We keep hearing from people with banks of four batteries (solar sheds, boats, golf carts) that one battery drifts low and drags the rest down. I want an active battery equalizer: a sealed box, wired to each battery, that moves charge from the full ones to the weak ones and stays connected for good. It has to take nominal 2.4 V to 12 V batteries, up to 15 V each on charge, in series (60 V at most) or parallel. Plenty of buyers have only two or three batteries, so any of the four connections may be left unused. An unused or unbolted connection must be dead within 3 seconds, and a swapped plus and minus must do no harm.

When one battery is 2 V down I want at least 8 A going into it. At rest it should draw no more than 6 mA from any battery. It will lie on a battery lid or shelf under a strap or tape, so keep the box within 140 x 70 x 30 mm and the whole thing under 500 g. The wiring must reach 450 mm from the box and go on the M8 battery bolts. Cupboards get to 40 °C; it may ease off when hot, but mustn't stop for good. Bilges flood, so IP67, and it should pass 500 V DC between any two batteries' connections.

We'd make 30,000 a year and need a factory cost under 15 euros. We're an ordinary electronics maker with our own assembly and test hall. Around us are suppliers for sheet metal, castings, extrusions, machining, plastics, rubber, magnetics, cable, circuit boards, gaskets, coatings and resins.

**Design reasoning**

**Moving 100 W without making 100 W of heat**

The largest box allowed, 140 x 70 x 30 mm, has 322 cm² of surface. In still air, at about 10 W/m²K, it sheds 0.32 W per kelvin. Bleeding the full batteries through resistors at 8 A and 12 V would make 96 W and a rise of 300 K, so the charge has to be moved.

Switched capacitors between neighbouring batteries are cheap. But charge from battery 1 to battery 4 then passes through 2 and 3, and a buyer who uses only connections 1 and 4 gets nothing. I choose four isolated channels, each with a transformer, that meet on a common bus. Any two will work, in series or parallel.

I set the limit at 10 A. To pass 8 A at 2 V, the way from one battery to another may have 0.25 ohm at most, so 4 V would drive 16 A or more, and a current limit has to act. I allow 10 W of loss in the box at that peak. But between 1:1 windings 10 A makes 20 W across 2 V and 40 W across 4 V. The way through the box must have 0.1 ohm at most, and the current limit must feed the rest back, or the 39 K below becomes nearly 70 K at 2 V alone.

**Four transformers under a 30 mm roof**

One core could carry all four battery windings. Each takes 1.9 mm of build plus 0.15 mm of tape, 8.2 mm in all. Round a 9.6 mm tube that makes a coil 26 mm high before its connections, and the board, its surface parts and the roof don't fit in what is left of 30 mm. A longer core would flatten the coil, but the inner and outer windings would still differ in leakage. So there are four equal transformers, 28 mm apart.

I run them at 100 kHz on an E25/13/7 ferrite core with a 7.2 mm square leg, 51.8 mm². With 8 turns at 15 V the flux is 15 / (4 x 100,000 x 8 x 51.8e-6) = 0.09 T, well below saturation. Each battery winding has two halves of 8 turns, which two MOSFETs drive in turn; the bus winding has 8.

At 100 kHz current uses only about 0.2 mm of copper depth, so I wind 14 mm foil instead of round wire. The battery foils are 0.09 mm thick: 7.1 A rms in 1.26 mm² is 5.6 A/mm². The bus foil is 0.125 mm: 10 A in 1.75 mm² is 5.7 A/mm². Three turns of polyester tape part the windings.

Stood on end, a core pair is 25.1 mm high. With the board, the parts beneath it and the roof that passes 30 mm, so the transformers lie down. From the rim up, the stack is 0.5 mm recess, 1.4 mm resin, 3.1 mm for the tallest surface part, 1.6 mm board, 18 mm transformer, 0.4 mm resin and 2 mm roof: 27 mm.

**Keeping the bilge out**

A lidded box needs a gasket, screws and eight cable glands. At 15 euros I can't spend money on those. I pot the electronics in polyurethane in a one-piece case that is open underneath. The resin seals, grips the leads and carries heat, and no lid is needed.

The case is flame-retardant ABS. Even if all ten watts leave through its 177 cm², 2 mm of it costs about 6 K, against 39 K from the box's 254 cm² to air. A metal case would gain little and put bare metal beside battery posts.

I could use the whole 140 x 70 x 30 mm and run at 31 K instead of 39 K. That adds 86 cm³, mostly resin, or about 95 g. At 124 x 62 x 27 mm the mass is about 430 g: resin 125, leads 75, foil 70, ferrite 60, case 40, the rest 60. The bigger box would break 500 g, so I keep the small one.

The case is injection moulded with 1° of draft. The leads leave through holes 21 mm above the rim; notches that deep would let the resin run out of the upturned case. Each hole narrows from 3.2 mm to a 2.7 mm lip that squeezes the 2.9 mm lead. One slide forms all eight. Ten ribs carry the board, and thin guides running on past its edges locate it with 0.15 mm of play a side. There are no lugs, since a strap or tape holds the box.

**Connections that may be left hanging**

A third MOSFET in each black lead's path blocks current unless a battery the right way round keeps the channel's own 5 V supply alive. That supply includes a boost converter, for 2.4 V batteries. Each red lead has a 15 A fuse, and a temperature switch stops its channel at 75 °C. At rest the drive runs in short bursts to cut the drain.

The leads are AWG16, 500 mm outside the case. At 10 A a pair drops about 0.13 V. Up to the box a shorted lead has no fuse and can burn, so each, black too, needs a sealed 60 V one beside its ring. Each ends in a tinned brass ring with an 8.4 mm hole, blanked and formed from 0.8 mm strip. A nylon collar, red or black, covers the crimp, and a silicone sleeve covers the ring until it is used.

**Making and joining**

The bobbins are glass-filled PBT moulded over their pins; PBT stands the soldering. Their two pin rows differ, so a transformer enters the board one way only. All surface parts sit on one face of the board, for one pass through the oven. I buy the semiconductors, fuses, capacitors and wire.

The order is:
1. Wind the bobbins, solder the tails to the pins and glue in the core halves.
2. Reflow the board, then solder in the transformers and bulk capacitors.
3. Splice the fuses into the leads, thread the collars on, crimp the rings and push the collars over the barrels.
4. Thread the leads through the case, solder them to the board, trim the clock and test.
5. Lower the board onto the ribs of the upturned case, drawing the leads back, and glue it.
6. Pour and cure the resin, which also flows past the notches in the board's ends.
7. Add the label, sleeves and leaflet.

**Check against the brief**

- Box size: met, 124 x 62 x 27.1 mm with the label.
- Mass: to be weighed with the lead fuses. Without them I calculate 430 g, so all eight together must weigh less than 70 g.
- Reach and bolts: met, 500 mm and an 8.4 mm hole for M8.
- Strap or tape: met, with a flat rim. A strap runs lengthwise, clear of the leads, or between two pairs of leads if it is no wider than 19 mm.
- 2.4 to 12 V batteries, 15 V on charge, 60 V in series, or in parallel, with any connection unused: to be tested. The flux has ample room; at the low end I expect a channel to stop near 2.2 V, and a less leaky diode may use up that 0.2 V.
- 8 A at 2 V: missed at the edge of tolerance. I expect 10 A with nominal parts, but at the bus resonance's worst spread the current may fall to about 5 A. So each unit's clock is trimmed before potting, and a unit goes on only if every pair of channels passes 8 A. Whether one setting can suit four channels that differ has to be tried; if it can't, the bus capacitors must be sorted too.
- 6 mA at rest: missed in part. I estimate 4.9 mA with four 12 V batteries, 6.4 mA with two, and 8.5 mA at 2.4 V. The bursts must be rarer and the control circuits thriftier, down to 6 mA in every case.
- Dead within 3 seconds: missed at the edge of tolerance. I estimate 2.3 s under load, but a hot channel with a leaky diode stays live until it cools. That diode must leak less when hot, which may cost voltage at 2.4 V.
- Swapped leads: missed in one case. On a dead channel they should do nothing, which is to be tested. On a channel that is still live the 15 A fuse blows, and under the resin it can't be replaced. Reversed voltage must switch the third MOSFET off before the fuse blows.
- 40 °C cupboard: to be tested. With 39 K of rise, and more where the underside lies on a shelf, the cut-outs will act at full current, and channels will pause and restart. The windings may then reach 95 °C, half a millimetre below an ABS roof, so I want that measured. Flame-retardant ABS softens at about that heat: the cut-outs must act sooner, or the case be moulded in PC/ABS.
- IP67 and 500 V DC: to be tested.
- Connected for good: not shown. The bulk capacitors' life has to be worked out from their ripple current and the heat in the resin.
- Cost: not costed. Before release I need quotes for the parts and times for the assembly, at 30,000 a year. The lidless case, the surface parts on one face of the board and the single lead-hole slide serve it; the eight lead fuses add to it.

Three more points remain. The charge pumps, timing and current limit are still to be tested. And about 22 N sideways at a collar's end, by estimate, folds the ring's neck, so the strip must be thicker or the neck wider. A failed unit is swapped whole.

The model that follows has neither the lead fuses, the stronger ring necks nor the changes to the circuits yet. All hold up its release, the lead fuses first. Until they are in, the leads' protection is missed: I have to find a fuse that carries 10 A, breaks the full short-circuit current of the batteries at 60 V, stays sealed at both splices and keeps within the price and the 70 g, and then make room for eight of them in the coiled leads.

design.py (build123d, millimetres) builds the pieces and their assembly, and ends with product, the parts list, where each made piece names the folder of its shop programs. Its other words: joins: how the copies of a body hold; order: each copy with the way it comes from, and how far; set: formed after fitting; beside: lies by the product; in_place: wound, tied or threaded where it sits; yearly: how many are made in a year; spec: the ratings, loads, sizes and flows of such a product; harnesses: wires and cables with their ends, holds and runs, cut to length.

FILE: design.py
"""Four-channel active battery equalizer: 2.4 to 12 V a battery, up to 10 A, potted."""
import math
from functools import cache

from build123d import *


# Case, label and leaflet
CASE_L, CASE_W, CASE_H, CORNER_R, EDGE_R = 124, 62, 27, 2.5, 0.8
WALL, INSIDE_R, DRAFT, FINE_DRAFT = 2, 0.5, 1, 0.6
RIB_T, RIB_OUT, END_RIB_Y = 1.5, 3.5, 22  # ribs that the board lies on
GUIDE_T, GUIDE_H, GUIDE_PLAY = 1.1, 3.5, 0.15  # the ribs run on past the board's edges and locate it
RESIN_Z = 0.5  # the potting's level face above the rim
LABEL_L, LABEL_W, LABEL_R, LABEL_T = 80, 25, 4, 0.1
LEAFLET_W, LEAFLET_L, LEAFLET_T, LEAFLET_AT, LEAFLET_TURN = 99, 148, 0.2, (135, -10.5), 2

# Channels and leads
CHANNELS, PITCH = 4, 28
VOLTS, MOST_VOLTS, AMPS, HERTZ = 12, 15, 10, 100000
CHANNEL_X = [(k - (CHANNELS - 1) / 2) * PITCH for k in range(CHANNELS)]
LEAD_SIZE, LEAD_D, LEAD_GAP, LEAD_Z = "AWG16", 2.9, 5.4, 21
LEAD_HOLE, LEAD_MOUTH, LEAD_LIP = 2.7, 3.2, 0.8  # a lip in each hole squeezes the lead's jacket and keeps the liquid resin in
LEAD_OUT, LEAD_IN, LEAD_BEND = 500, 18, 7.5  # free lengths outside the case and inside it, and the bend in the resin
LEAD_X = [x + side * LEAD_GAP / 2 for x in CHANNEL_X for side in (1, -1)]  # red, black, red, ...

# Board, surface parts downward
BOARD_L, BOARD_W, BOARD_T, BOARD_R, BOARD_Z = 118, 56, 1.6, 1, 5
NOTCH_D, NOTCH_L = 2.5, 30  # the resin runs past the board's ends
PAD_Y, PAD_HOLE, PIN_HOLE, MASK_T = -22, 1.8, 1.4, 0.06
BULK_Y, BULK_D, BULK_H, BULK_PITCH, BULK_LAND = -13.3, 8, 12.5, 3.5, 1.8  # each channel's bulk capacitor

# The board's surface parts: each package's length, width and height over its solder joints, and each part's x, y and turn
PACKAGES = {"0603": (2.5, 1, 0.9), "0805": (3, 1.5, 1.3), "1206": (4.2, 1.9, 1.9), "1210": (4.2, 2.8, 2.6), "2410": (7, 3.2, 2.8),
            "SOD-323": (2.8, 1.5, 2.5), "SMF": (4.3, 2, 2.5), "SOT-323": (3, 2.3, 2.5), "SOT-23": (3.7, 3, 2.5), "SON-8": (6.8, 5.2, 1.2),
            "MSOP-8": (6, 3.2, 1.9), "SO-8": (7, 5, 1.9), "TSSOP-14": (7.3, 5.1, 1.9), "CT": (5.4, 7.2, 3.1)}
CHANNEL_PARTS = {
    "2410": {"F1": (7.2, -23.3, 270)},
    "SON-8": {"Q1": (-7.6, -12, 270), "Q2": (7.6, -12, 270), "Q3": (-7.1, -23.3, 90)},
    "SOT-23": {"Q4": (11.5, -25.6, 90), "U1": (9, 0.5, 0), "U2": (0.5, 0.95, 180), "U5": (1.3, 6, 0), "U6": (-11.3, -18.1, 180)},
    "SOT-323": {"D5": (6.6, 6, 90), "D6": (8.7, 12.3, 180), "D7": (12.2, 12.5, 90)},
    "SOD-323": {"D1": (-11.4, -24.9, 270), "D2": (4.8, -2.5, 0), "D3": (0.6, -2.3, 180)},
    "SMF": {"D4": (10.6, -17.6, 0)},
    "0603": {"R1": (-12.6, -21.4, 270), "C15": (-11, -21.4, 270), "R2": (11.5, -22.8, 0), "R3": (-2.5, -26.3, 0), "R4": (5.4, 3.3, 0),
             "R5": (8.7, 3.3, 0), "C7": (-10.6, 10.8, 90), "C8": (-11.4, 4.75, 90), "C9": (-11.4, 0.8, 270), "R6": (-9.1, -4.3, 180),
             "R7": (-4.9, -4.3, 0), "R8": (-11.8, -3.5, 270), "R9": (-1.7, -4.3, 0), "C10": (-11.8, -10, 90), "C11": (11.8, -10, 90),
             "R10": (-11.8, -13.3, 90), "R11": (11.8, -13.3, 90), "R12": (-1.7, 6, 270), "R13": (9.8, 5.2, 0), "C16": (-3.3, 6, 270),
             "C17": (4.25, 6, 90), "C18": (-12, -15.6, 0), "C21": (11.5, -21.2, 0)},
    "1206": {"C19": (9.4, 8.5, 270), "C20": (11.9, 8.5, 270)},
    "1210": {"C2": (-2.9, -12, 90), "C3": (2.9, -12, 90), "L1": (9, -3.1, 180), "C12": (5, 24.1, 270), "C13": (8.4, 24.1, 270),
             "C14": (11.8, 24.1, 270)},
    "0805": {"C4": (12.3, 1.45, 270), "C5": (4.2, 0.4, 270), "C6": (-2.9, 0.95, 90)},
    "SO-8": {"U3": (-7, 8, 90), "U4": (-7.635, 0.3, 90)},
    "CT": {"T2": (10.3, 17.9, 0)},
    "test pad": {"J3": (-11.4, 7.3, 0)}}
CONTROL_PARTS = {
    "TSSOP-14": {"U2": (-13.8, 13.9, 0), "U3": (-24.3, 16.9, 90)},
    "MSOP-8": {"U1": (-40.6, 14.6, 0), "U4": (14.4, 14.6, 0)},
    "SOT-23": {"U5": (3.1, 18.4, 0), "U6": (42.4, 14.5, 0), "U7": (-50.5, 14.9, 180)},
    "SOT-323": {"D2": (5.9, 14.9, 0)},
    "SOD-323": {"D1": (-36.3, 14.6, 270)},
    "1210": {"R4": (31, 14.9, 0)},
    "0805": {"C11": (46, 14.5, 90)},
    "test pad": {"J1": (47.5, 10.8, 0), "J2": (44.5, 10.8, 0)},
    "0603": {"R1": (-41.9, 10, 0), "R2": (-41.9, 11.7, 180), "C1": (-45, 14.6, 90), "C2": (-37.7, 10.8, 90), "R3": (-36.1, 10.8, 270),
             "C6": (-39.3, 10.8, 90), "C7": (-8.9, 12.4, 270), "C8": (-28, 15.7, 270), "R5": (19.9, 15.2, 270), "C3": (18.4, 15.2, 90),
             "R6": (19.9, 11.2, 270), "C4": (18.4, 11.2, 90), "R7": (10.7, 10.8, 270), "R8": (12.3, 10.8, 90), "R9": (13.9, 10.8, 270),
             "C9": (16.1, 10.8, 90), "R10": (8.6, 14.9, 90), "R11": (3.2, 14.9, 90), "R12": (1.6, 14.9, 90), "C5": (0, 18.4, 270),
             "C10": (6.1, 18.4, 90), "C12": (39.4, 14.5, 90)}}

# Transformer on an E25/13/7 core: 8 + 8 turns of copper foil to 8; the bobbin takes a leg up to 7.5 square and a window down to 17.5 x 17.4
CORE_W, CORE_H, CORE_T, LEG, WINDOW_W, WINDOW_H = 25, 12.55, 7.2, 7.2, 17.9, 8.95
BORE, TUBE_T, TUBE_R, BOBBIN_L, FLANGE_W, FLANGE_T = 7.7, 0.95, 0.8, 17.2, 17.2, 1
FLANGE_TOP, FLANGE_FOOT = 8.4, 9.6  # from the axis; the coil is deeper on the board's side, where its tails lie
RAIL_L, RAIL_END, RAIL_TOP, RAIL_DROP = 19, 14.5, -4.1, 7
SLOT_X, SLOT_W, SLOT_END = 3.2, 4.2, 11.3  # slots for the windings' tails
PIN_D, PIN_L, PIN_CHAMFER, PIN_IN, PIN_GRID, PIN_ROWS = 1, 8, 0.15, 2.2, 2.54, 25.4
TURNS, FOIL_W, BATTERY_BUILD, BUS_BUILD, TAPE_T = 8, 14, 1.9, 1.3, 0.15
BATTERY_TAIL_W, BUS_TAIL_W, TAIL_T = 3.5, 4, 0.25  # copper strip
TAIL_KNEE, TAIL_FAN, TAIL_HIGH, TAIL_LOW = 9, 10, 7.15, 8  # they reach their two levels, then fan out to the pins
COIL_Y, COIL_Z = 6, BOARD_Z + BOARD_T + FLANGE_FOOT
COIL_L = BOBBIN_L - 2 * FLANGE_T
TUBE = BORE + 2 * TUBE_T
BATTERY_PINS, BUS_PINS = ([k * PIN_GRID for k in (-end, -1, 1, end)] for end in (3, 2))  # unlike rows: it enters the board one way only
PINS = [*((x, -PIN_ROWS / 2) for x in BATTERY_PINS), *((x, PIN_ROWS / 2) for x in BUS_PINS)]
PIN_SEATS = [Pos(x, y, PIN_IN - RAIL_DROP) for x, y in PINS]

# Ring terminal: lug M8, for a battery bolt; a collar insulates its barrel, and a sleeve covers it until it is used
RING_D, RING_HOLE, RING_T = 12, 8.4, 0.8
BARREL_X, BARREL_L, NECK_W = 10.5, 5, 4.5
CHEEK_X, THROAT_X, CHEEK_H, CHEEK_ANGLE = 6.5, 9.8, 2, 35  # the neck's edges turn up and run into the barrel
BARREL_FLAT, CURL_R, SEAM = 0.8, 0.4, 0.1  # as crimped, with the strands pressed solid
BARREL_H = 2 * (CURL_R + RING_T)
BARREL_W = BARREL_FLAT + BARREL_H
COLLAR_L, COLLAR_D, COLLAR_T, FLARE_L, COLLAR_GRIP = 12, 6.5, 0.7, 1.5, 0.1
SLEEVE_T = 0.9
SLEEVE = [(-14, 5.5, 4.2, 0), (-7, 5.8, 3.9, 0), (0, 6.7, 3.5, 0), (8, 5.8, 3.9, 0.5), (17, 5.5, 4.2, 1)]  # x, half width, half height, rise

# Where each lead's ring lies: its centre, then heading, slope and roll
RINGS = [((-77, -106, 4.2), -9, 0, 0), ((-68.5, -88, 4.2), -17, 0, 0), ((-20, -107, 6), -3, -9, 0), ((12, -91, 6.7), 11, -11, 0),
         ((-24, -79.5, 6.7), 10, 0, 90), ((-20, -90.5, 5.8), 14, 0, 55), ((15.5, -69.5, 6.7), 31, -11, 0), ((25, -78, 14.7), 46, -3, 90)]
COLOURS = ["red", "black"] * CHANNELS

# How each lead is coiled, from its hole to its ring
COILS = [
    [(-48, -40, 22), (-68, -28, 21.5), (-72, 33, 16.5), (-68, 39, 16), (15, 69, 14), (54, 50, 14), (72, 33, 14.5), (80, 18, 15.5), (73, -22, 12),
     (66, -34, 10.5), (35, -69, 5), (-8, -98, 1.5), (-38, -108, 3)],
    [(-51, -39, 19), (-81, -20, 15), (-79, 34, 10.5), (-53, 60, 9), (-6, 75, 9), (32, 68, 8.5), (52, 54, 8.5), (77, 12, 9), (72, -19, 8.5),
     (66, -33, 7.5), (39, -64, 2.5), (27, -74, 1.5), (20, -78, 1.5), (-7, -94, 2), (-21, -98, 3), (-34, -99, 4), (-41, -96, 5)],
    [(-16, -40, 21), (-43, -47, 16.5), (-79, -30, 12.5), (-86, -1, 11), (-52, 54, 9.5), (-23, 65, 10), (22, 69, 10), (60, 42, 11), (78, 19, 12.5),
     (66, -39, 5.5), (49, -62, 2.5), (26, -79, 1.5), (21, -84, 1.5), (14, -104, 2)],
    [(-19, -37, 20), (-40, -47, 13.5), (-76, -36, 10), (-91, -6, 9), (-85, 35, 4), (-35, 74, 2), (24, 86, 1.5), (58, 71, 1.5), (83, 34, 1.5),
     (83, 7, 1.5), (70, -32, 2), (56, -62, 2)],
    [(7, -43, 21), (-12, -45, 19), (-57, -53, 16.5), (-78, -36, 16.5), (-86, -9, 17.5), (-77, 21, 14), (-44, 52, 12.5), (-17, 62, 11), (22, 64, 14),
     (54, 41, 14), (76, 15, 12.5), (74, -13, 15), (62, -33, 9), (40, -47, 2), (22, -60, 1.5), (17, -65, 1.5), (11, -71, 2), (5, -75, 3.5)],
    [(-16, -45, 15), (-27, -48, 13.5), (-65, -48, 10.5), (-89, -19, 6.5), (-70, 42, 5.5), (-31, 63, 4.5), (21, 63, 4.5), (48, 50, 4.5), (70, 26, 7.5),
     (69, -13, 4.5), (60, -35, 2.5), (55, -41, 2), (46, -53, 1.5), (26, -71, 2.5)],
    [(36, -43, 20.5), (12, -42, 16.5), (-5, -45, 14.5), (-29, -53, 15), (-54, -56, 8), (-78, -43, 4.5), (-82, 21, 2.5), (-48, 52, 3.5),
     (-15, 62, 5.5), (11, 67, 8), (30, 64, 8), (57, 40, 7), (75, 15, 2.5), (75, -8, 1.5), (68, -26, 3.5), (51, -47, 5.5)],
    [(23, -44, 15), (3, -45, 11.5), (-35, -54, 7), (-69, -50, 2), (-89, -27, 1.5), (-73, 39, 1.5), (-11, 66, 1.5), (23, 68, 1.5), (60, 45, 2),
     (79, 10, 4.5), (67, -20, 10), (64, -28, 12.5), (61, -34, 13), (56, -42, 13.5)]]

ON_FLOOR, HANGING = (Align.CENTER, Align.CENTER, Align.MIN), (Align.CENTER, Align.CENTER, Align.MAX)


@cache
def case_room():
    """The hollow of the case, open underneath, less its ribs"""
    with BuildPart() as room:
        with BuildSketch():
            RectangleRounded(CASE_L - 2 * WALL, CASE_W - 2 * WALL, WALL / 2)
        extrude(amount=CASE_H - WALL, taper=DRAFT)
        with BuildSketch(Plane.XY.offset(CASE_H - WALL)):
            with GridLocations(PITCH, CASE_W - 2 * WALL, CHANNELS - 1, 2):
                Rectangle(RIB_T, 2 * RIB_OUT)
            with GridLocations(CASE_L - 2 * WALL, 2 * END_RIB_Y, 2, 2):
                Rectangle(2 * RIB_OUT, RIB_T)
        extrude(amount=BOARD_Z + BOARD_T + WALL - CASE_H, taper=FINE_DRAFT, mode=Mode.SUBTRACT)
        with BuildSketch(Plane.XY.offset(BOARD_Z + BOARD_T)):
            with GridLocations(PITCH, BOARD_W + 2 * GUIDE_PLAY + WALL, CHANNELS - 1, 2):
                Rectangle(GUIDE_T, WALL)
            with GridLocations(BOARD_L + 2 * GUIDE_PLAY + WALL, 2 * END_RIB_Y, 2, 2):
                Rectangle(WALL, GUIDE_T)
        extrude(amount=-GUIDE_H, taper=DRAFT, mode=Mode.SUBTRACT)
        fillet(room.edges().group_by(Axis.Z)[-1], INSIDE_R)
    return room.part


def case_outside():
    with BuildPart() as outside:
        with BuildSketch():
            RectangleRounded(CASE_L, CASE_W, CORNER_R)
        extrude(amount=CASE_H, taper=DRAFT)
        fillet(outside.edges().group_by(Axis.Z)[-1], EDGE_R)
    return outside.part


def lead_holes():
    """Each narrows from its mouth to the lip at the wall's inner face."""
    mouth = CASE_W / 2 - LEAD_Z * math.tan(math.radians(DRAFT))
    with BuildPart() as holes:
        with Locations([Location((x, -mouth, LEAD_Z), (90, 0, 0)) for x in LEAD_X]):
            Cylinder(LEAD_MOUTH / 2, WALL, align=ON_FLOOR)
            Cone(LEAD_HOLE / 2, LEAD_MOUTH / 2, WALL - LEAD_LIP, align=HANGING)
            Cylinder(LEAD_HOLE / 2, 2 * WALL, align=HANGING)
    return holes.part


def make_case():
    with BuildPart() as case:
        add(case_outside())
        add([case_room(), lead_holes()], mode=Mode.SUBTRACT)
    return case.part


def make_label():
    with BuildPart() as label:
        with BuildSketch():
            RectangleRounded(LABEL_L, LABEL_W, LABEL_R)
        extrude(amount=LABEL_T)
    return label.part


def make_leaflet():
    with BuildPart() as leaflet:
        Box(LEAFLET_W, LEAFLET_L, LEAFLET_T, align=ON_FLOOR)
    return leaflet.part


def board_outline():
    with BuildSketch() as outline:
        Rectangle(BOARD_L, BOARD_W)
        with GridLocations(BOARD_L, 0, 2, 1):
            Rectangle(2 * NOTCH_D, NOTCH_L, mode=Mode.SUBTRACT)
        fillet(outline.vertices(), BOARD_R)
    return outline.sketch


def make_board():
    """Bare, with its surface parts' side up; it is turned over about x in the case."""
    with BuildPart() as board:
        with BuildSketch():
            add(board_outline())
            with Locations([(x, -PAD_Y) for x in LEAD_X]):
                Circle(PAD_HOLE / 2, mode=Mode.SUBTRACT)
            with Locations([(x, -COIL_Y) for x in CHANNEL_X]), Locations([(x, -y) for x, y in PINS]):
                Circle(PIN_HOLE / 2, mode=Mode.SUBTRACT)
        extrude(amount=BOARD_T)
    return board.part


def make_core_half(stock=0):
    """The three legs end on y = 0, where they are ground."""
    with BuildPart() as core:
        with BuildSketch():
            with Locations((0, -stock)):
                Rectangle(CORE_W, CORE_H + stock, align=(Align.CENTER, Align.MIN))
            with GridLocations((WINDOW_W + LEG) / 2, 0, 2, 1):
                Rectangle((WINDOW_W - LEG) / 2, 2 * WINDOW_H, mode=Mode.SUBTRACT)
        extrude(amount=CORE_T / 2, both=True)
    return core.part


def bobbin_bore():
    """Widens from the middle to both ends, for the mould's two slides."""
    with BuildPart() as bore:
        with BuildSketch(Plane.XZ):
            Rectangle(BORE, BORE)
        extrude(amount=RAIL_END, both=True, taper=-FINE_DRAFT)
    return bore.part


def bobbin_form():
    """About the core's middle leg, which lies along y; the flanges' lower edges stand on the board."""
    with BuildPart() as bobbin:
        with BuildSketch():
            Rectangle(TUBE, COIL_L + FLANGE_T)
        extrude(amount=TUBE / 2, both=True, taper=FINE_DRAFT)
        fillet([e for e in bobbin.edges().filter_by(Axis.Y) if abs(e.center().Z) > 1], TUBE_R)
        for height in (FLANGE_TOP, -FLANGE_FOOT):
            with BuildSketch():
                with GridLocations(0, BOBBIN_L - FLANGE_T, 1, 2):
                    Rectangle(FLANGE_W, FLANGE_T)
            extrude(amount=height, taper=FINE_DRAFT)
        with BuildSketch(Plane.XY.offset(RAIL_TOP)):
            with GridLocations(0, RAIL_END + BOBBIN_L / 2 - FLANGE_T / 2, 1, 2):
                Rectangle(RAIL_L, RAIL_END - BOBBIN_L / 2 + FLANGE_T / 2)
        extrude(amount=-RAIL_TOP - RAIL_DROP, taper=FINE_DRAFT)
        add(bobbin_bore(), mode=Mode.SUBTRACT)
        with BuildSketch(Plane.XY.offset(-TUBE / 2 - 0.2)):
            with GridLocations(2 * SLOT_X, 0, 2, 1):
                Rectangle(SLOT_W, 2 * SLOT_END)
        extrude(amount=-FLANGE_FOOT, taper=-FINE_DRAFT, mode=Mode.SUBTRACT)
    return bobbin.part


def make_bobbin():
    with BuildPart() as bobbin:
        add(bobbin_form())
        with Locations(PIN_SEATS):
            add(make_pin(), mode=Mode.SUBTRACT)
    return bobbin.part


def make_pin():
    with BuildPart() as pin:
        Cylinder(PIN_D / 2, PIN_L, align=HANGING)
        chamfer(pin.edges().filter_by(GeomType.CIRCLE), PIN_CHAMFER)
    return pin.part


def layer(under, build, tails_under, tails):
    """A winding or tape over what is wound under it. On the board's side each layer of tails adds its thickness."""
    with BuildPart() as ring:
        with BuildSketch(Plane.XZ):
            for depth, count, mode in ((under + build, tails_under + tails, Mode.ADD), (under, tails_under, Mode.SUBTRACT)):
                with Locations((0, -count * TAIL_T / 2)):
                    RectangleRounded(TUBE + 2 * depth, TUBE + 2 * depth + count * TAIL_T, TUBE_R + depth, mode=mode)
        extrude(amount=COIL_L / 2, both=True)
    return ring.part


def tail(width, depth, bend, level, pins):
    """What stands out of the coil of a strip that crosses the foil at this depth. It steps to its level from y = bend, and is soldered over its pins."""
    x = math.copysign(SLOT_X, pins[0])
    with BuildPart() as strip:
        with BuildSketch(Plane.YZ):
            with BuildLine():
                FilletPolyline((0, -depth), (bend, -depth), (TAIL_KNEE, -level), (RAIL_END + width, -level), radius=2 * TAIL_T)
            trace(line_width=TAIL_T)
        extrude(amount=RAIL_L, both=True)
        with BuildSketch():
            with Locations((x, TAIL_FAN)):
                Rectangle(width, TAIL_FAN - COIL_L / 2, align=(Align.CENTER, Align.MAX))
            for pin in pins:
                SlotCenterPoint(((x + pin) / 2, (TAIL_FAN + PIN_ROWS / 2) / 2), (pin, PIN_ROWS / 2), width)
            with Locations([(pin, PIN_ROWS / 2) for pin in pins]):
                Circle(PIN_D / 2, mode=Mode.SUBTRACT)
        extrude(amount=-FLANGE_FOOT, mode=Mode.INTERSECT)
    return strip.part


def make_battery_winding():
    """Each of its two foils has a tail under the first turn and one over the last; the inner pins are the centre tap."""
    first = TUBE / 2 + TAIL_T / 2
    with BuildPart() as winding:
        for start, finish in (BATTERY_PINS[:2], BATTERY_PINS[2:]):
            add(tail(BATTERY_TAIL_W, first, FOIL_W / 2, TAIL_HIGH, [start]))
            add(tail(BATTERY_TAIL_W, first + BATTERY_BUILD + TAIL_T, COIL_L / 2 + TAIL_T, TAIL_LOW, [finish]))
        mirror(about=Plane.XZ, mode=Mode.REPLACE)
        add(layer(0, BATTERY_BUILD, 0, 2))
    return winding.part


def make_barrier_tape():
    return layer(BATTERY_BUILD, TAPE_T, 2, 0)


def make_bus_winding():
    first = TUBE / 2 + BATTERY_BUILD + TAPE_T + 2.5 * TAIL_T
    with BuildPart() as winding:
        add(layer(BATTERY_BUILD + TAPE_T, BUS_BUILD, 2, 2))
        add(tail(BUS_TAIL_W, first, COIL_L / 2, TAIL_LOW, BUS_PINS[:2]))
        add(tail(BUS_TAIL_W, first + BUS_BUILD + TAIL_T, COIL_L / 2, TAIL_LOW, BUS_PINS[2:]))
    return winding.part


def make_outer_tape():
    return layer(BATTERY_BUILD + TAPE_T + BUS_BUILD, TAPE_T, 4, 0)


def lead_way():
    """The room that a lead takes in the resin, from its pad up and out to its hole."""
    with BuildPart() as way:
        with BuildLine():
            FilletPolyline((0, PAD_Y, BOARD_Z), (0, PAD_Y, LEAD_Z), (0, -CASE_W / 2, LEAD_Z), radius=LEAD_BEND)
        with BuildSketch(Plane((0, PAD_Y, BOARD_Z))):
            Circle(LEAD_D / 2)
        sweep()
    return way.part


def make_potting():
    """The resin wets every part; the parts' rooms in it are plain blocks"""
    with BuildPart() as potting:
        add(case_room())
        split(bisect_by=Plane.XY.offset(RESIN_Z))
        with BuildSketch(Plane.XY.offset(BOARD_Z - MASK_T)):
            add(board_outline())
        extrude(amount=BOARD_T + 2 * MASK_T, mode=Mode.SUBTRACT)
        for package, size in PACKAGES.items():
            groups = [(0, CONTROL_PARTS), *((x, CHANNEL_PARTS) for x in CHANNEL_X)]
            with Locations([Pos(x0 + x, y, BOARD_Z) * Rot(Z=turn) for x0, parts in groups for x, y, turn in parts.get(package, {}).values()]):
                Box(*size, align=HANGING, mode=Mode.SUBTRACT)
        with Locations([(x, BULK_Y, BOARD_Z + BOARD_T) for x in CHANNEL_X]):
            Cylinder(BULK_D / 2, BULK_H, align=ON_FLOOR, mode=Mode.SUBTRACT)
            Box(BULK_LAND, BULK_PITCH + BULK_LAND, 2 * BOARD_T, align=HANGING, mode=Mode.SUBTRACT)
        with Locations([(x, COIL_Y, COIL_Z) for x in CHANNEL_X]):
            Box(CORE_W, 2 * CORE_H, CORE_T, mode=Mode.SUBTRACT)
            Box(FLANGE_W, BOBBIN_L, 2 * FLANGE_TOP, mode=Mode.SUBTRACT)
            with Locations((0, 0, -CORE_T / 2)):
                Box(RAIL_L + 0.2, PIN_ROWS + BUS_TAIL_W + 0.2, FLANGE_FOOT - CORE_T / 2, align=HANGING, mode=Mode.SUBTRACT)
            with Locations(PIN_SEATS):
                Cylinder(PIN_HOLE / 2, PIN_L, align=HANGING, mode=Mode.SUBTRACT)
        with Locations([(x, 0) for x in LEAD_X]):
            add(lead_way(), mode=Mode.SUBTRACT)
    return potting.part


def trough(radius):
    """Flat under the ring, and narrowing to a U at the barrel: the terminal's inside at the curl's radius, its underside at one thickness more."""
    flare = (THROAT_X + RING_D) * math.tan(math.radians(CHEEK_ANGLE))
    side = [(-RING_D, BARREL_FLAT / 2 + flare), (THROAT_X, BARREL_FLAT / 2), (BARREL_X + 2 * BARREL_L, BARREL_FLAT / 2)]
    with BuildPart() as form:
        with BuildSketch(Plane.XY.offset(BARREL_H / 2 - radius)):
            Polygon(*((x, -y) for x, y in side), *reversed(side), align=None)
            offset(amount=radius, kind=Kind.INTERSECTION)
        extrude(amount=RING_D)
        fillet(form.edges().group_by(Axis.Z)[0].filter_by(Axis.Y, reverse=True), radius)
    return form.part


def open_terminal(wing=0):
    """The ring lies on z = 0 about the bolt. Before the crimp, the barrel's wings stand this high."""
    angle = math.atan2(NECK_W / 2, BARREL_X) + math.acos(RING_D / 2 / math.hypot(BARREL_X, NECK_W / 2))
    x, y = RING_D / 2 * math.cos(angle), RING_D / 2 * math.sin(angle)
    with BuildPart() as terminal:
        add(trough(CURL_R + RING_T))
        add(trough(CURL_R), mode=Mode.SUBTRACT)
        with BuildSketch():
            Circle(RING_D / 2)
            Polygon((x, -y), (BARREL_X, -NECK_W / 2), (BARREL_X, NECK_W / 2), (x, y), align=None)
            Rectangle(BARREL_X + BARREL_L, NECK_W, align=(Align.MIN, Align.CENTER))
            Circle(RING_HOLE / 2, mode=Mode.SUBTRACT)
        extrude(amount=RING_D, mode=Mode.INTERSECT)
        with BuildSketch(Plane.XZ):
            Polygon((-RING_D, 0), (BARREL_X, 0), (BARREL_X, CHEEK_H), (CHEEK_X, RING_T), (-RING_D, RING_T), align=None)
            if wing:
                with Locations((BARREL_X, 0)):
                    Rectangle(BARREL_L, wing, align=(Align.MIN, Align.MIN))
        extrude(amount=RING_D, both=True, mode=Mode.INTERSECT)
    return terminal.part


def make_ring_terminal():
    """The crimp has curled the two wings down onto the strands."""
    with BuildPart() as terminal:
        add(open_terminal())
        with BuildSketch(Plane.YZ.offset(BARREL_X)):
            with Locations((0, BARREL_H / 2)):
                SlotOverall(BARREL_W, BARREL_H)
                SlotOverall(BARREL_W - 2 * RING_T, 2 * CURL_R, mode=Mode.SUBTRACT)
                Rectangle(SEAM, BARREL_H, align=(Align.CENTER, Align.MIN), mode=Mode.SUBTRACT)
        extrude(amount=BARREL_L)
    return terminal.part


def collar_form(wall):
    """Along z: a mouth for the lead, a flare, and a seat that slides over the lead and grips the barrel's sides. With no wall it is the bore."""
    with BuildPart() as form:
        with BuildSketch():
            Circle(COLLAR_D / 2 - COLLAR_T + wall)
        extrude(amount=COLLAR_L - BARREL_L - FLARE_L, taper=FINE_DRAFT)
        with BuildSketch(Plane.XY.offset(COLLAR_L - BARREL_L)):
            Circle((BARREL_W - COLLAR_GRIP) / 2 + wall)
        extrude(amount=BARREL_L, taper=FINE_DRAFT * bool(wall))
        loft(form.faces().filter_by(Plane.XY).sort_by(Axis.Z)[1:3])
    return form.part


def make_collar():
    with BuildPart() as collar:
        add(collar_form(COLLAR_T))
        add(collar_form(0), mode=Mode.SUBTRACT)
    return collar.part


def sleeve_form(inset):
    with BuildPart() as form:
        for x, wide, high, rise in SLEEVE:
            with BuildSketch(Plane.YZ.offset(x)):
                with Locations((0, rise)):
                    Ellipse(wide - inset, high - inset)
        loft()
    return form.part


def make_sleeve():
    """About the ring's middle: a soft oval tube that swells where it grips the ring."""
    with BuildPart() as sleeve:
        add(sleeve_form(0))
        add(sleeve_form(SLEEVE_T), mode=Mode.SUBTRACT)
    return sleeve.part


coils = [Pos(x, COIL_Y, COIL_Z) for x in CHANNEL_X]
sleeves = [Pos(at) * Rot(Z=heading) * Rot(Y=-slope) * Rot(X=roll) for at, heading, slope, roll in RINGS]
rings = [at * Pos(Z=-RING_T / 2) for at in sleeves]
collars = [at * Plane((BARREL_X + COLLAR_L, 0, BARREL_H / 2), (0, 1, 0), (-1, 0, 0)).location for at in rings]

if __name__ == "__main__":
    core_half, bobbin, pin, terminal, collar, sleeve = make_core_half(), make_bobbin(), make_pin(), make_ring_terminal(), make_collar(), make_sleeve()
    battery_winding, barrier_tape, bus_winding, outer_tape = make_battery_winding(), make_barrier_tape(), make_bus_winding(), make_outer_tape()
    assembly = Compound(children=[
        Location() * make_case(),  # Case-1
        Location() * make_potting(),  # Potting-1
        Pos(Z=CASE_H) * make_label(),  # Label-1
        Pos(Z=BOARD_Z + BOARD_T) * Rot(X=180) * make_board(),  # Board-1
        *[at * bobbin for at in coils],  # Bobbin
        *[at * seat * pin for at in coils for seat in PIN_SEATS],  # Bobbin pin
        *[at * battery_winding for at in coils],  # Battery winding
        *[at * barrier_tape for at in coils],  # Barrier tape
        *[at * bus_winding for at in coils],  # Bus winding
        *[at * outer_tape for at in coils],  # Outer tape
        *[at * Rot(Z=turn) * core_half for at in coils for turn in (0, 180)],  # Core half
        *[at * terminal for at in rings],  # Ring terminal
        *[at * collar for at in collars[0::2]],  # Red collar
        *[at * collar for at in collars[1::2]],  # Black collar
        *[at * sleeve for at in sleeves],  # Sleeve
        Pos(LEAFLET_AT) * Rot(Z=LEAFLET_TURN) * make_leaflet(),  # Leaflet-1
    ])


def transformer_joins(n):
    pins = [f"Bobbin pin-{len(PINS) * (n - 1) + k + 1}" for k in range(len(PINS))]
    layers = [f"{name}-{n}" for name in ("Bobbin", "Battery winding", "Barrier tape", "Bus winding", "Outer tape")]
    return [*([layers[0], pin, "overmould"] for pin in pins), *([pin, "Board-1", "solder"] for pin in pins),
            *([pin, layers[1 if y < 0 else 3], "solder"] for pin, (x, y) in zip(pins, PINS)),
            [layers[2], layers[1], "glue"], [layers[4], layers[3], "glue"], [f"Core half-{2 * n - 1}", f"Core half-{2 * n}", "glue"],
            *([f"Core half-{2 * n - k}", "Potting-1", "glue"] for k in (0, 1))]


def transformer_steps(n):
    return {"group": f"transformer {n}", "steps": [
        {"put": [f"Bobbin-{n}"]},
        # The pins stand in the mould before the shot
        {"put": [f"Bobbin pin-{len(PINS) * (n - 1) + k + 1}" for k in range(len(PINS))], "from": [0, 0, -1], "travel": 10},
        *({"put": [f"{name}-{n}"], "in_place": "wound"} for name in ("Battery winding", "Barrier tape", "Bus winding", "Outer tape")),
        {"put": [f"Core half-{2 * n - 1}"], "from": [0, 1, 0], "travel": 20},
        {"put": [f"Core half-{2 * n}"], "from": [0, -1, 0], "travel": 20}]}


def along(k):
    """The way from a ring toward its lead."""
    return list(Plane(rings[k]).x_dir)


def collar_name(k):
    return f"{COLOURS[k].title()} collar-{k // 2 + 1}"


def lead(k):
    """Threaded through its hole, soldered to the board, and coiled once round the case."""
    n, x, terminal = k // 2 + 1, LEAD_X[k], f"Ring terminal-{k + 1}"
    barrel, mouth = ((rings[k] * Pos(BARREL_X + length, 0, BARREL_H / 2)).position for length in (BARREL_L, COLLAR_L))
    bend = [(x, PAD_Y - LEAD_BEND * (1 - math.cos(a)), LEAD_Z - LEAD_BEND * (1 - math.sin(a))) for a in map(math.radians, range(0, 90, 15))]
    coil = Edge.make_spline([Vector(x, -CASE_W / 2, LEAD_Z), *map(Vector, COILS[k]), mouth], [Vector(0, -1, 0), -Vector(along(k))], scale=False)
    return {"name": f"Lead {k + 1}", "after": "Case-1",
            "ends": {"pad": {"board": "Board-1", "ref": f"J{n}0{k % 2 + 1}", "out": [0, 0, 1]},
                     "ring": {"on": terminal, "drawn": terminal, "by": "ring M8", "at": list(barrel), "out": along(k)}},
            "holds": {"wall": {"by": "Case-1", "at": [x, (WALL - CASE_W) / 2, LEAD_Z], "along": [0, -1, 0], "after": "@board"}},
            "runs": [{"via": ["pad", LEAD_IN, *bend, "wall", LEAD_OUT, *(coil @ (i / 100) for i in range(1, 101)), "ring"],
                      "dressed": True}],  # coiled by hand for packing, and free to be laid out to its battery
            "wires": [[f"{('PLUS', 'MINUS')[k % 2]}_{n}", "pad.1", "ring.1", f"{LEAD_SIZE} {COLOURS[k]}", AMPS]]}


CHANNEL_NUMBERS, LEADS = range(1, CHANNELS + 1), range(2 * CHANNELS)

product = {
    "name": "Four-channel active battery equalizer",
    "yearly": 30000,
    "pieces": {
        "Case": {"folder": "case", "material": "ABS V0", "finish": "#1d1e22 plastic"},
        "Potting": {"folder": "potting", "material": "cast polyurethane", "finish": "black plastic"},
        "Label": {"folder": "label", "material": "polyester film", "finish": "#dfe6f2 plastic"},  # self-adhesive
        "Board": {"folder": "board", "material": "FR4", "finish": "green plastic"},
        "Bobbin": {"folder": "bobbin", "material": "PBT-GF30 V0", "finish": "black plastic"},
        "Bobbin pin": {"folder": "bobbin_pin", "material": "brass C260", "finish": "tin"},
        "Battery winding": {"folder": "battery_winding", "material": "copper winding", "finish": "copper"},
        "Barrier tape": {"folder": "barrier_tape", "material": "insulation winding", "finish": "yellow plastic"},
        "Bus winding": {"folder": "bus_winding", "material": "copper winding", "finish": "copper"},
        "Outer tape": {"folder": "outer_tape", "material": "insulation winding", "finish": "yellow plastic"},
        "Core half": {"folder": "core_half", "material": "ceramic ferrite MnZn", "finish": "dark grey plastic"},
        "Ring terminal": {"folder": "ring_terminal", "material": "brass C260", "finish": "tin", "set": True},
        "Red collar": {"folder": "collar", "material": "PA6", "finish": "#d81e32 plastic"},
        "Black collar": {"folder": "collar", "material": "PA6", "finish": "black plastic"},
        "Sleeve": {"folder": "sleeve", "material": "silicone", "finish": "frosted clear"},
        "Leaflet": {"folder": "leaflet", "material": "card", "finish": "white paper"}},
    "joins": [["Label-1", "Case-1", "glue"], ["Potting-1", "Case-1", "glue"], ["Potting-1", "Board-1", "glue"],
              ["Board-1", "Case-1", "glue"],  # tacked on the ribs, so that the leads can't lift it before the resin sets
              *(join for n in CHANNEL_NUMBERS for join in transformer_joins(n)),
              *([collar_name(k), f"Ring terminal-{k + 1}", "press"] for k in LEADS),
              *([f"Sleeve-{k + 1}", f"Ring terminal-{k + 1}", "press"] for k in LEADS)],
    "order": [
        *(transformer_steps(n) for n in CHANNEL_NUMBERS),
        {"group": "board", "steps": [{"put": ["Board-1"]}, *({"put": [f"@transformer {n}"], "from": [0, 0, 1], "travel": 10} for n in CHANNEL_NUMBERS)]},
        {"put": ["Case-1"]},
        {"put": ["@board"], "from": [0, 0, -1], "travel": 30},
        # First the rings are crimped on and the collars pushed over the barrels; the leads are threaded in and soldered before the board goes in;
        # the sleeves go on last
        *(step for k in LEADS for step in (
            {"group": f"end {k + 1}", "steps": [{"put": [f"Ring terminal-{k + 1}"]}, {"put": [collar_name(k)], "from": along(k), "travel": 10},
                                                {"put": [f"Sleeve-{k + 1}"], "from": [-v for v in along(k)], "travel": 30}]},
            {"put": [f"@end {k + 1}"], "from": [0, 0, 1], "travel": 30})),
        {"put": ["Potting-1"], "in_place": "poured"},
        {"put": ["Label-1"], "from": [0, 0, 1], "travel": 10},
        {"put": ["Leaflet-1"], "from": [0, 0, 1], "travel": 10}],
    "harnesses": [lead(k) for k in LEADS],
    "beside": ["Leaflet-1"],
    "spec": {"mates": [[f"Ring terminal-{k + 1}", "lug M8"] for k in LEADS],
             # Watts between two batteries at the peak current
             "volts": VOLTS, "amps": AMPS, "watts": VOLTS * AMPS, "watts_lost": 10, "ka": 0.6, "ip": 67, "grams": 430},
}
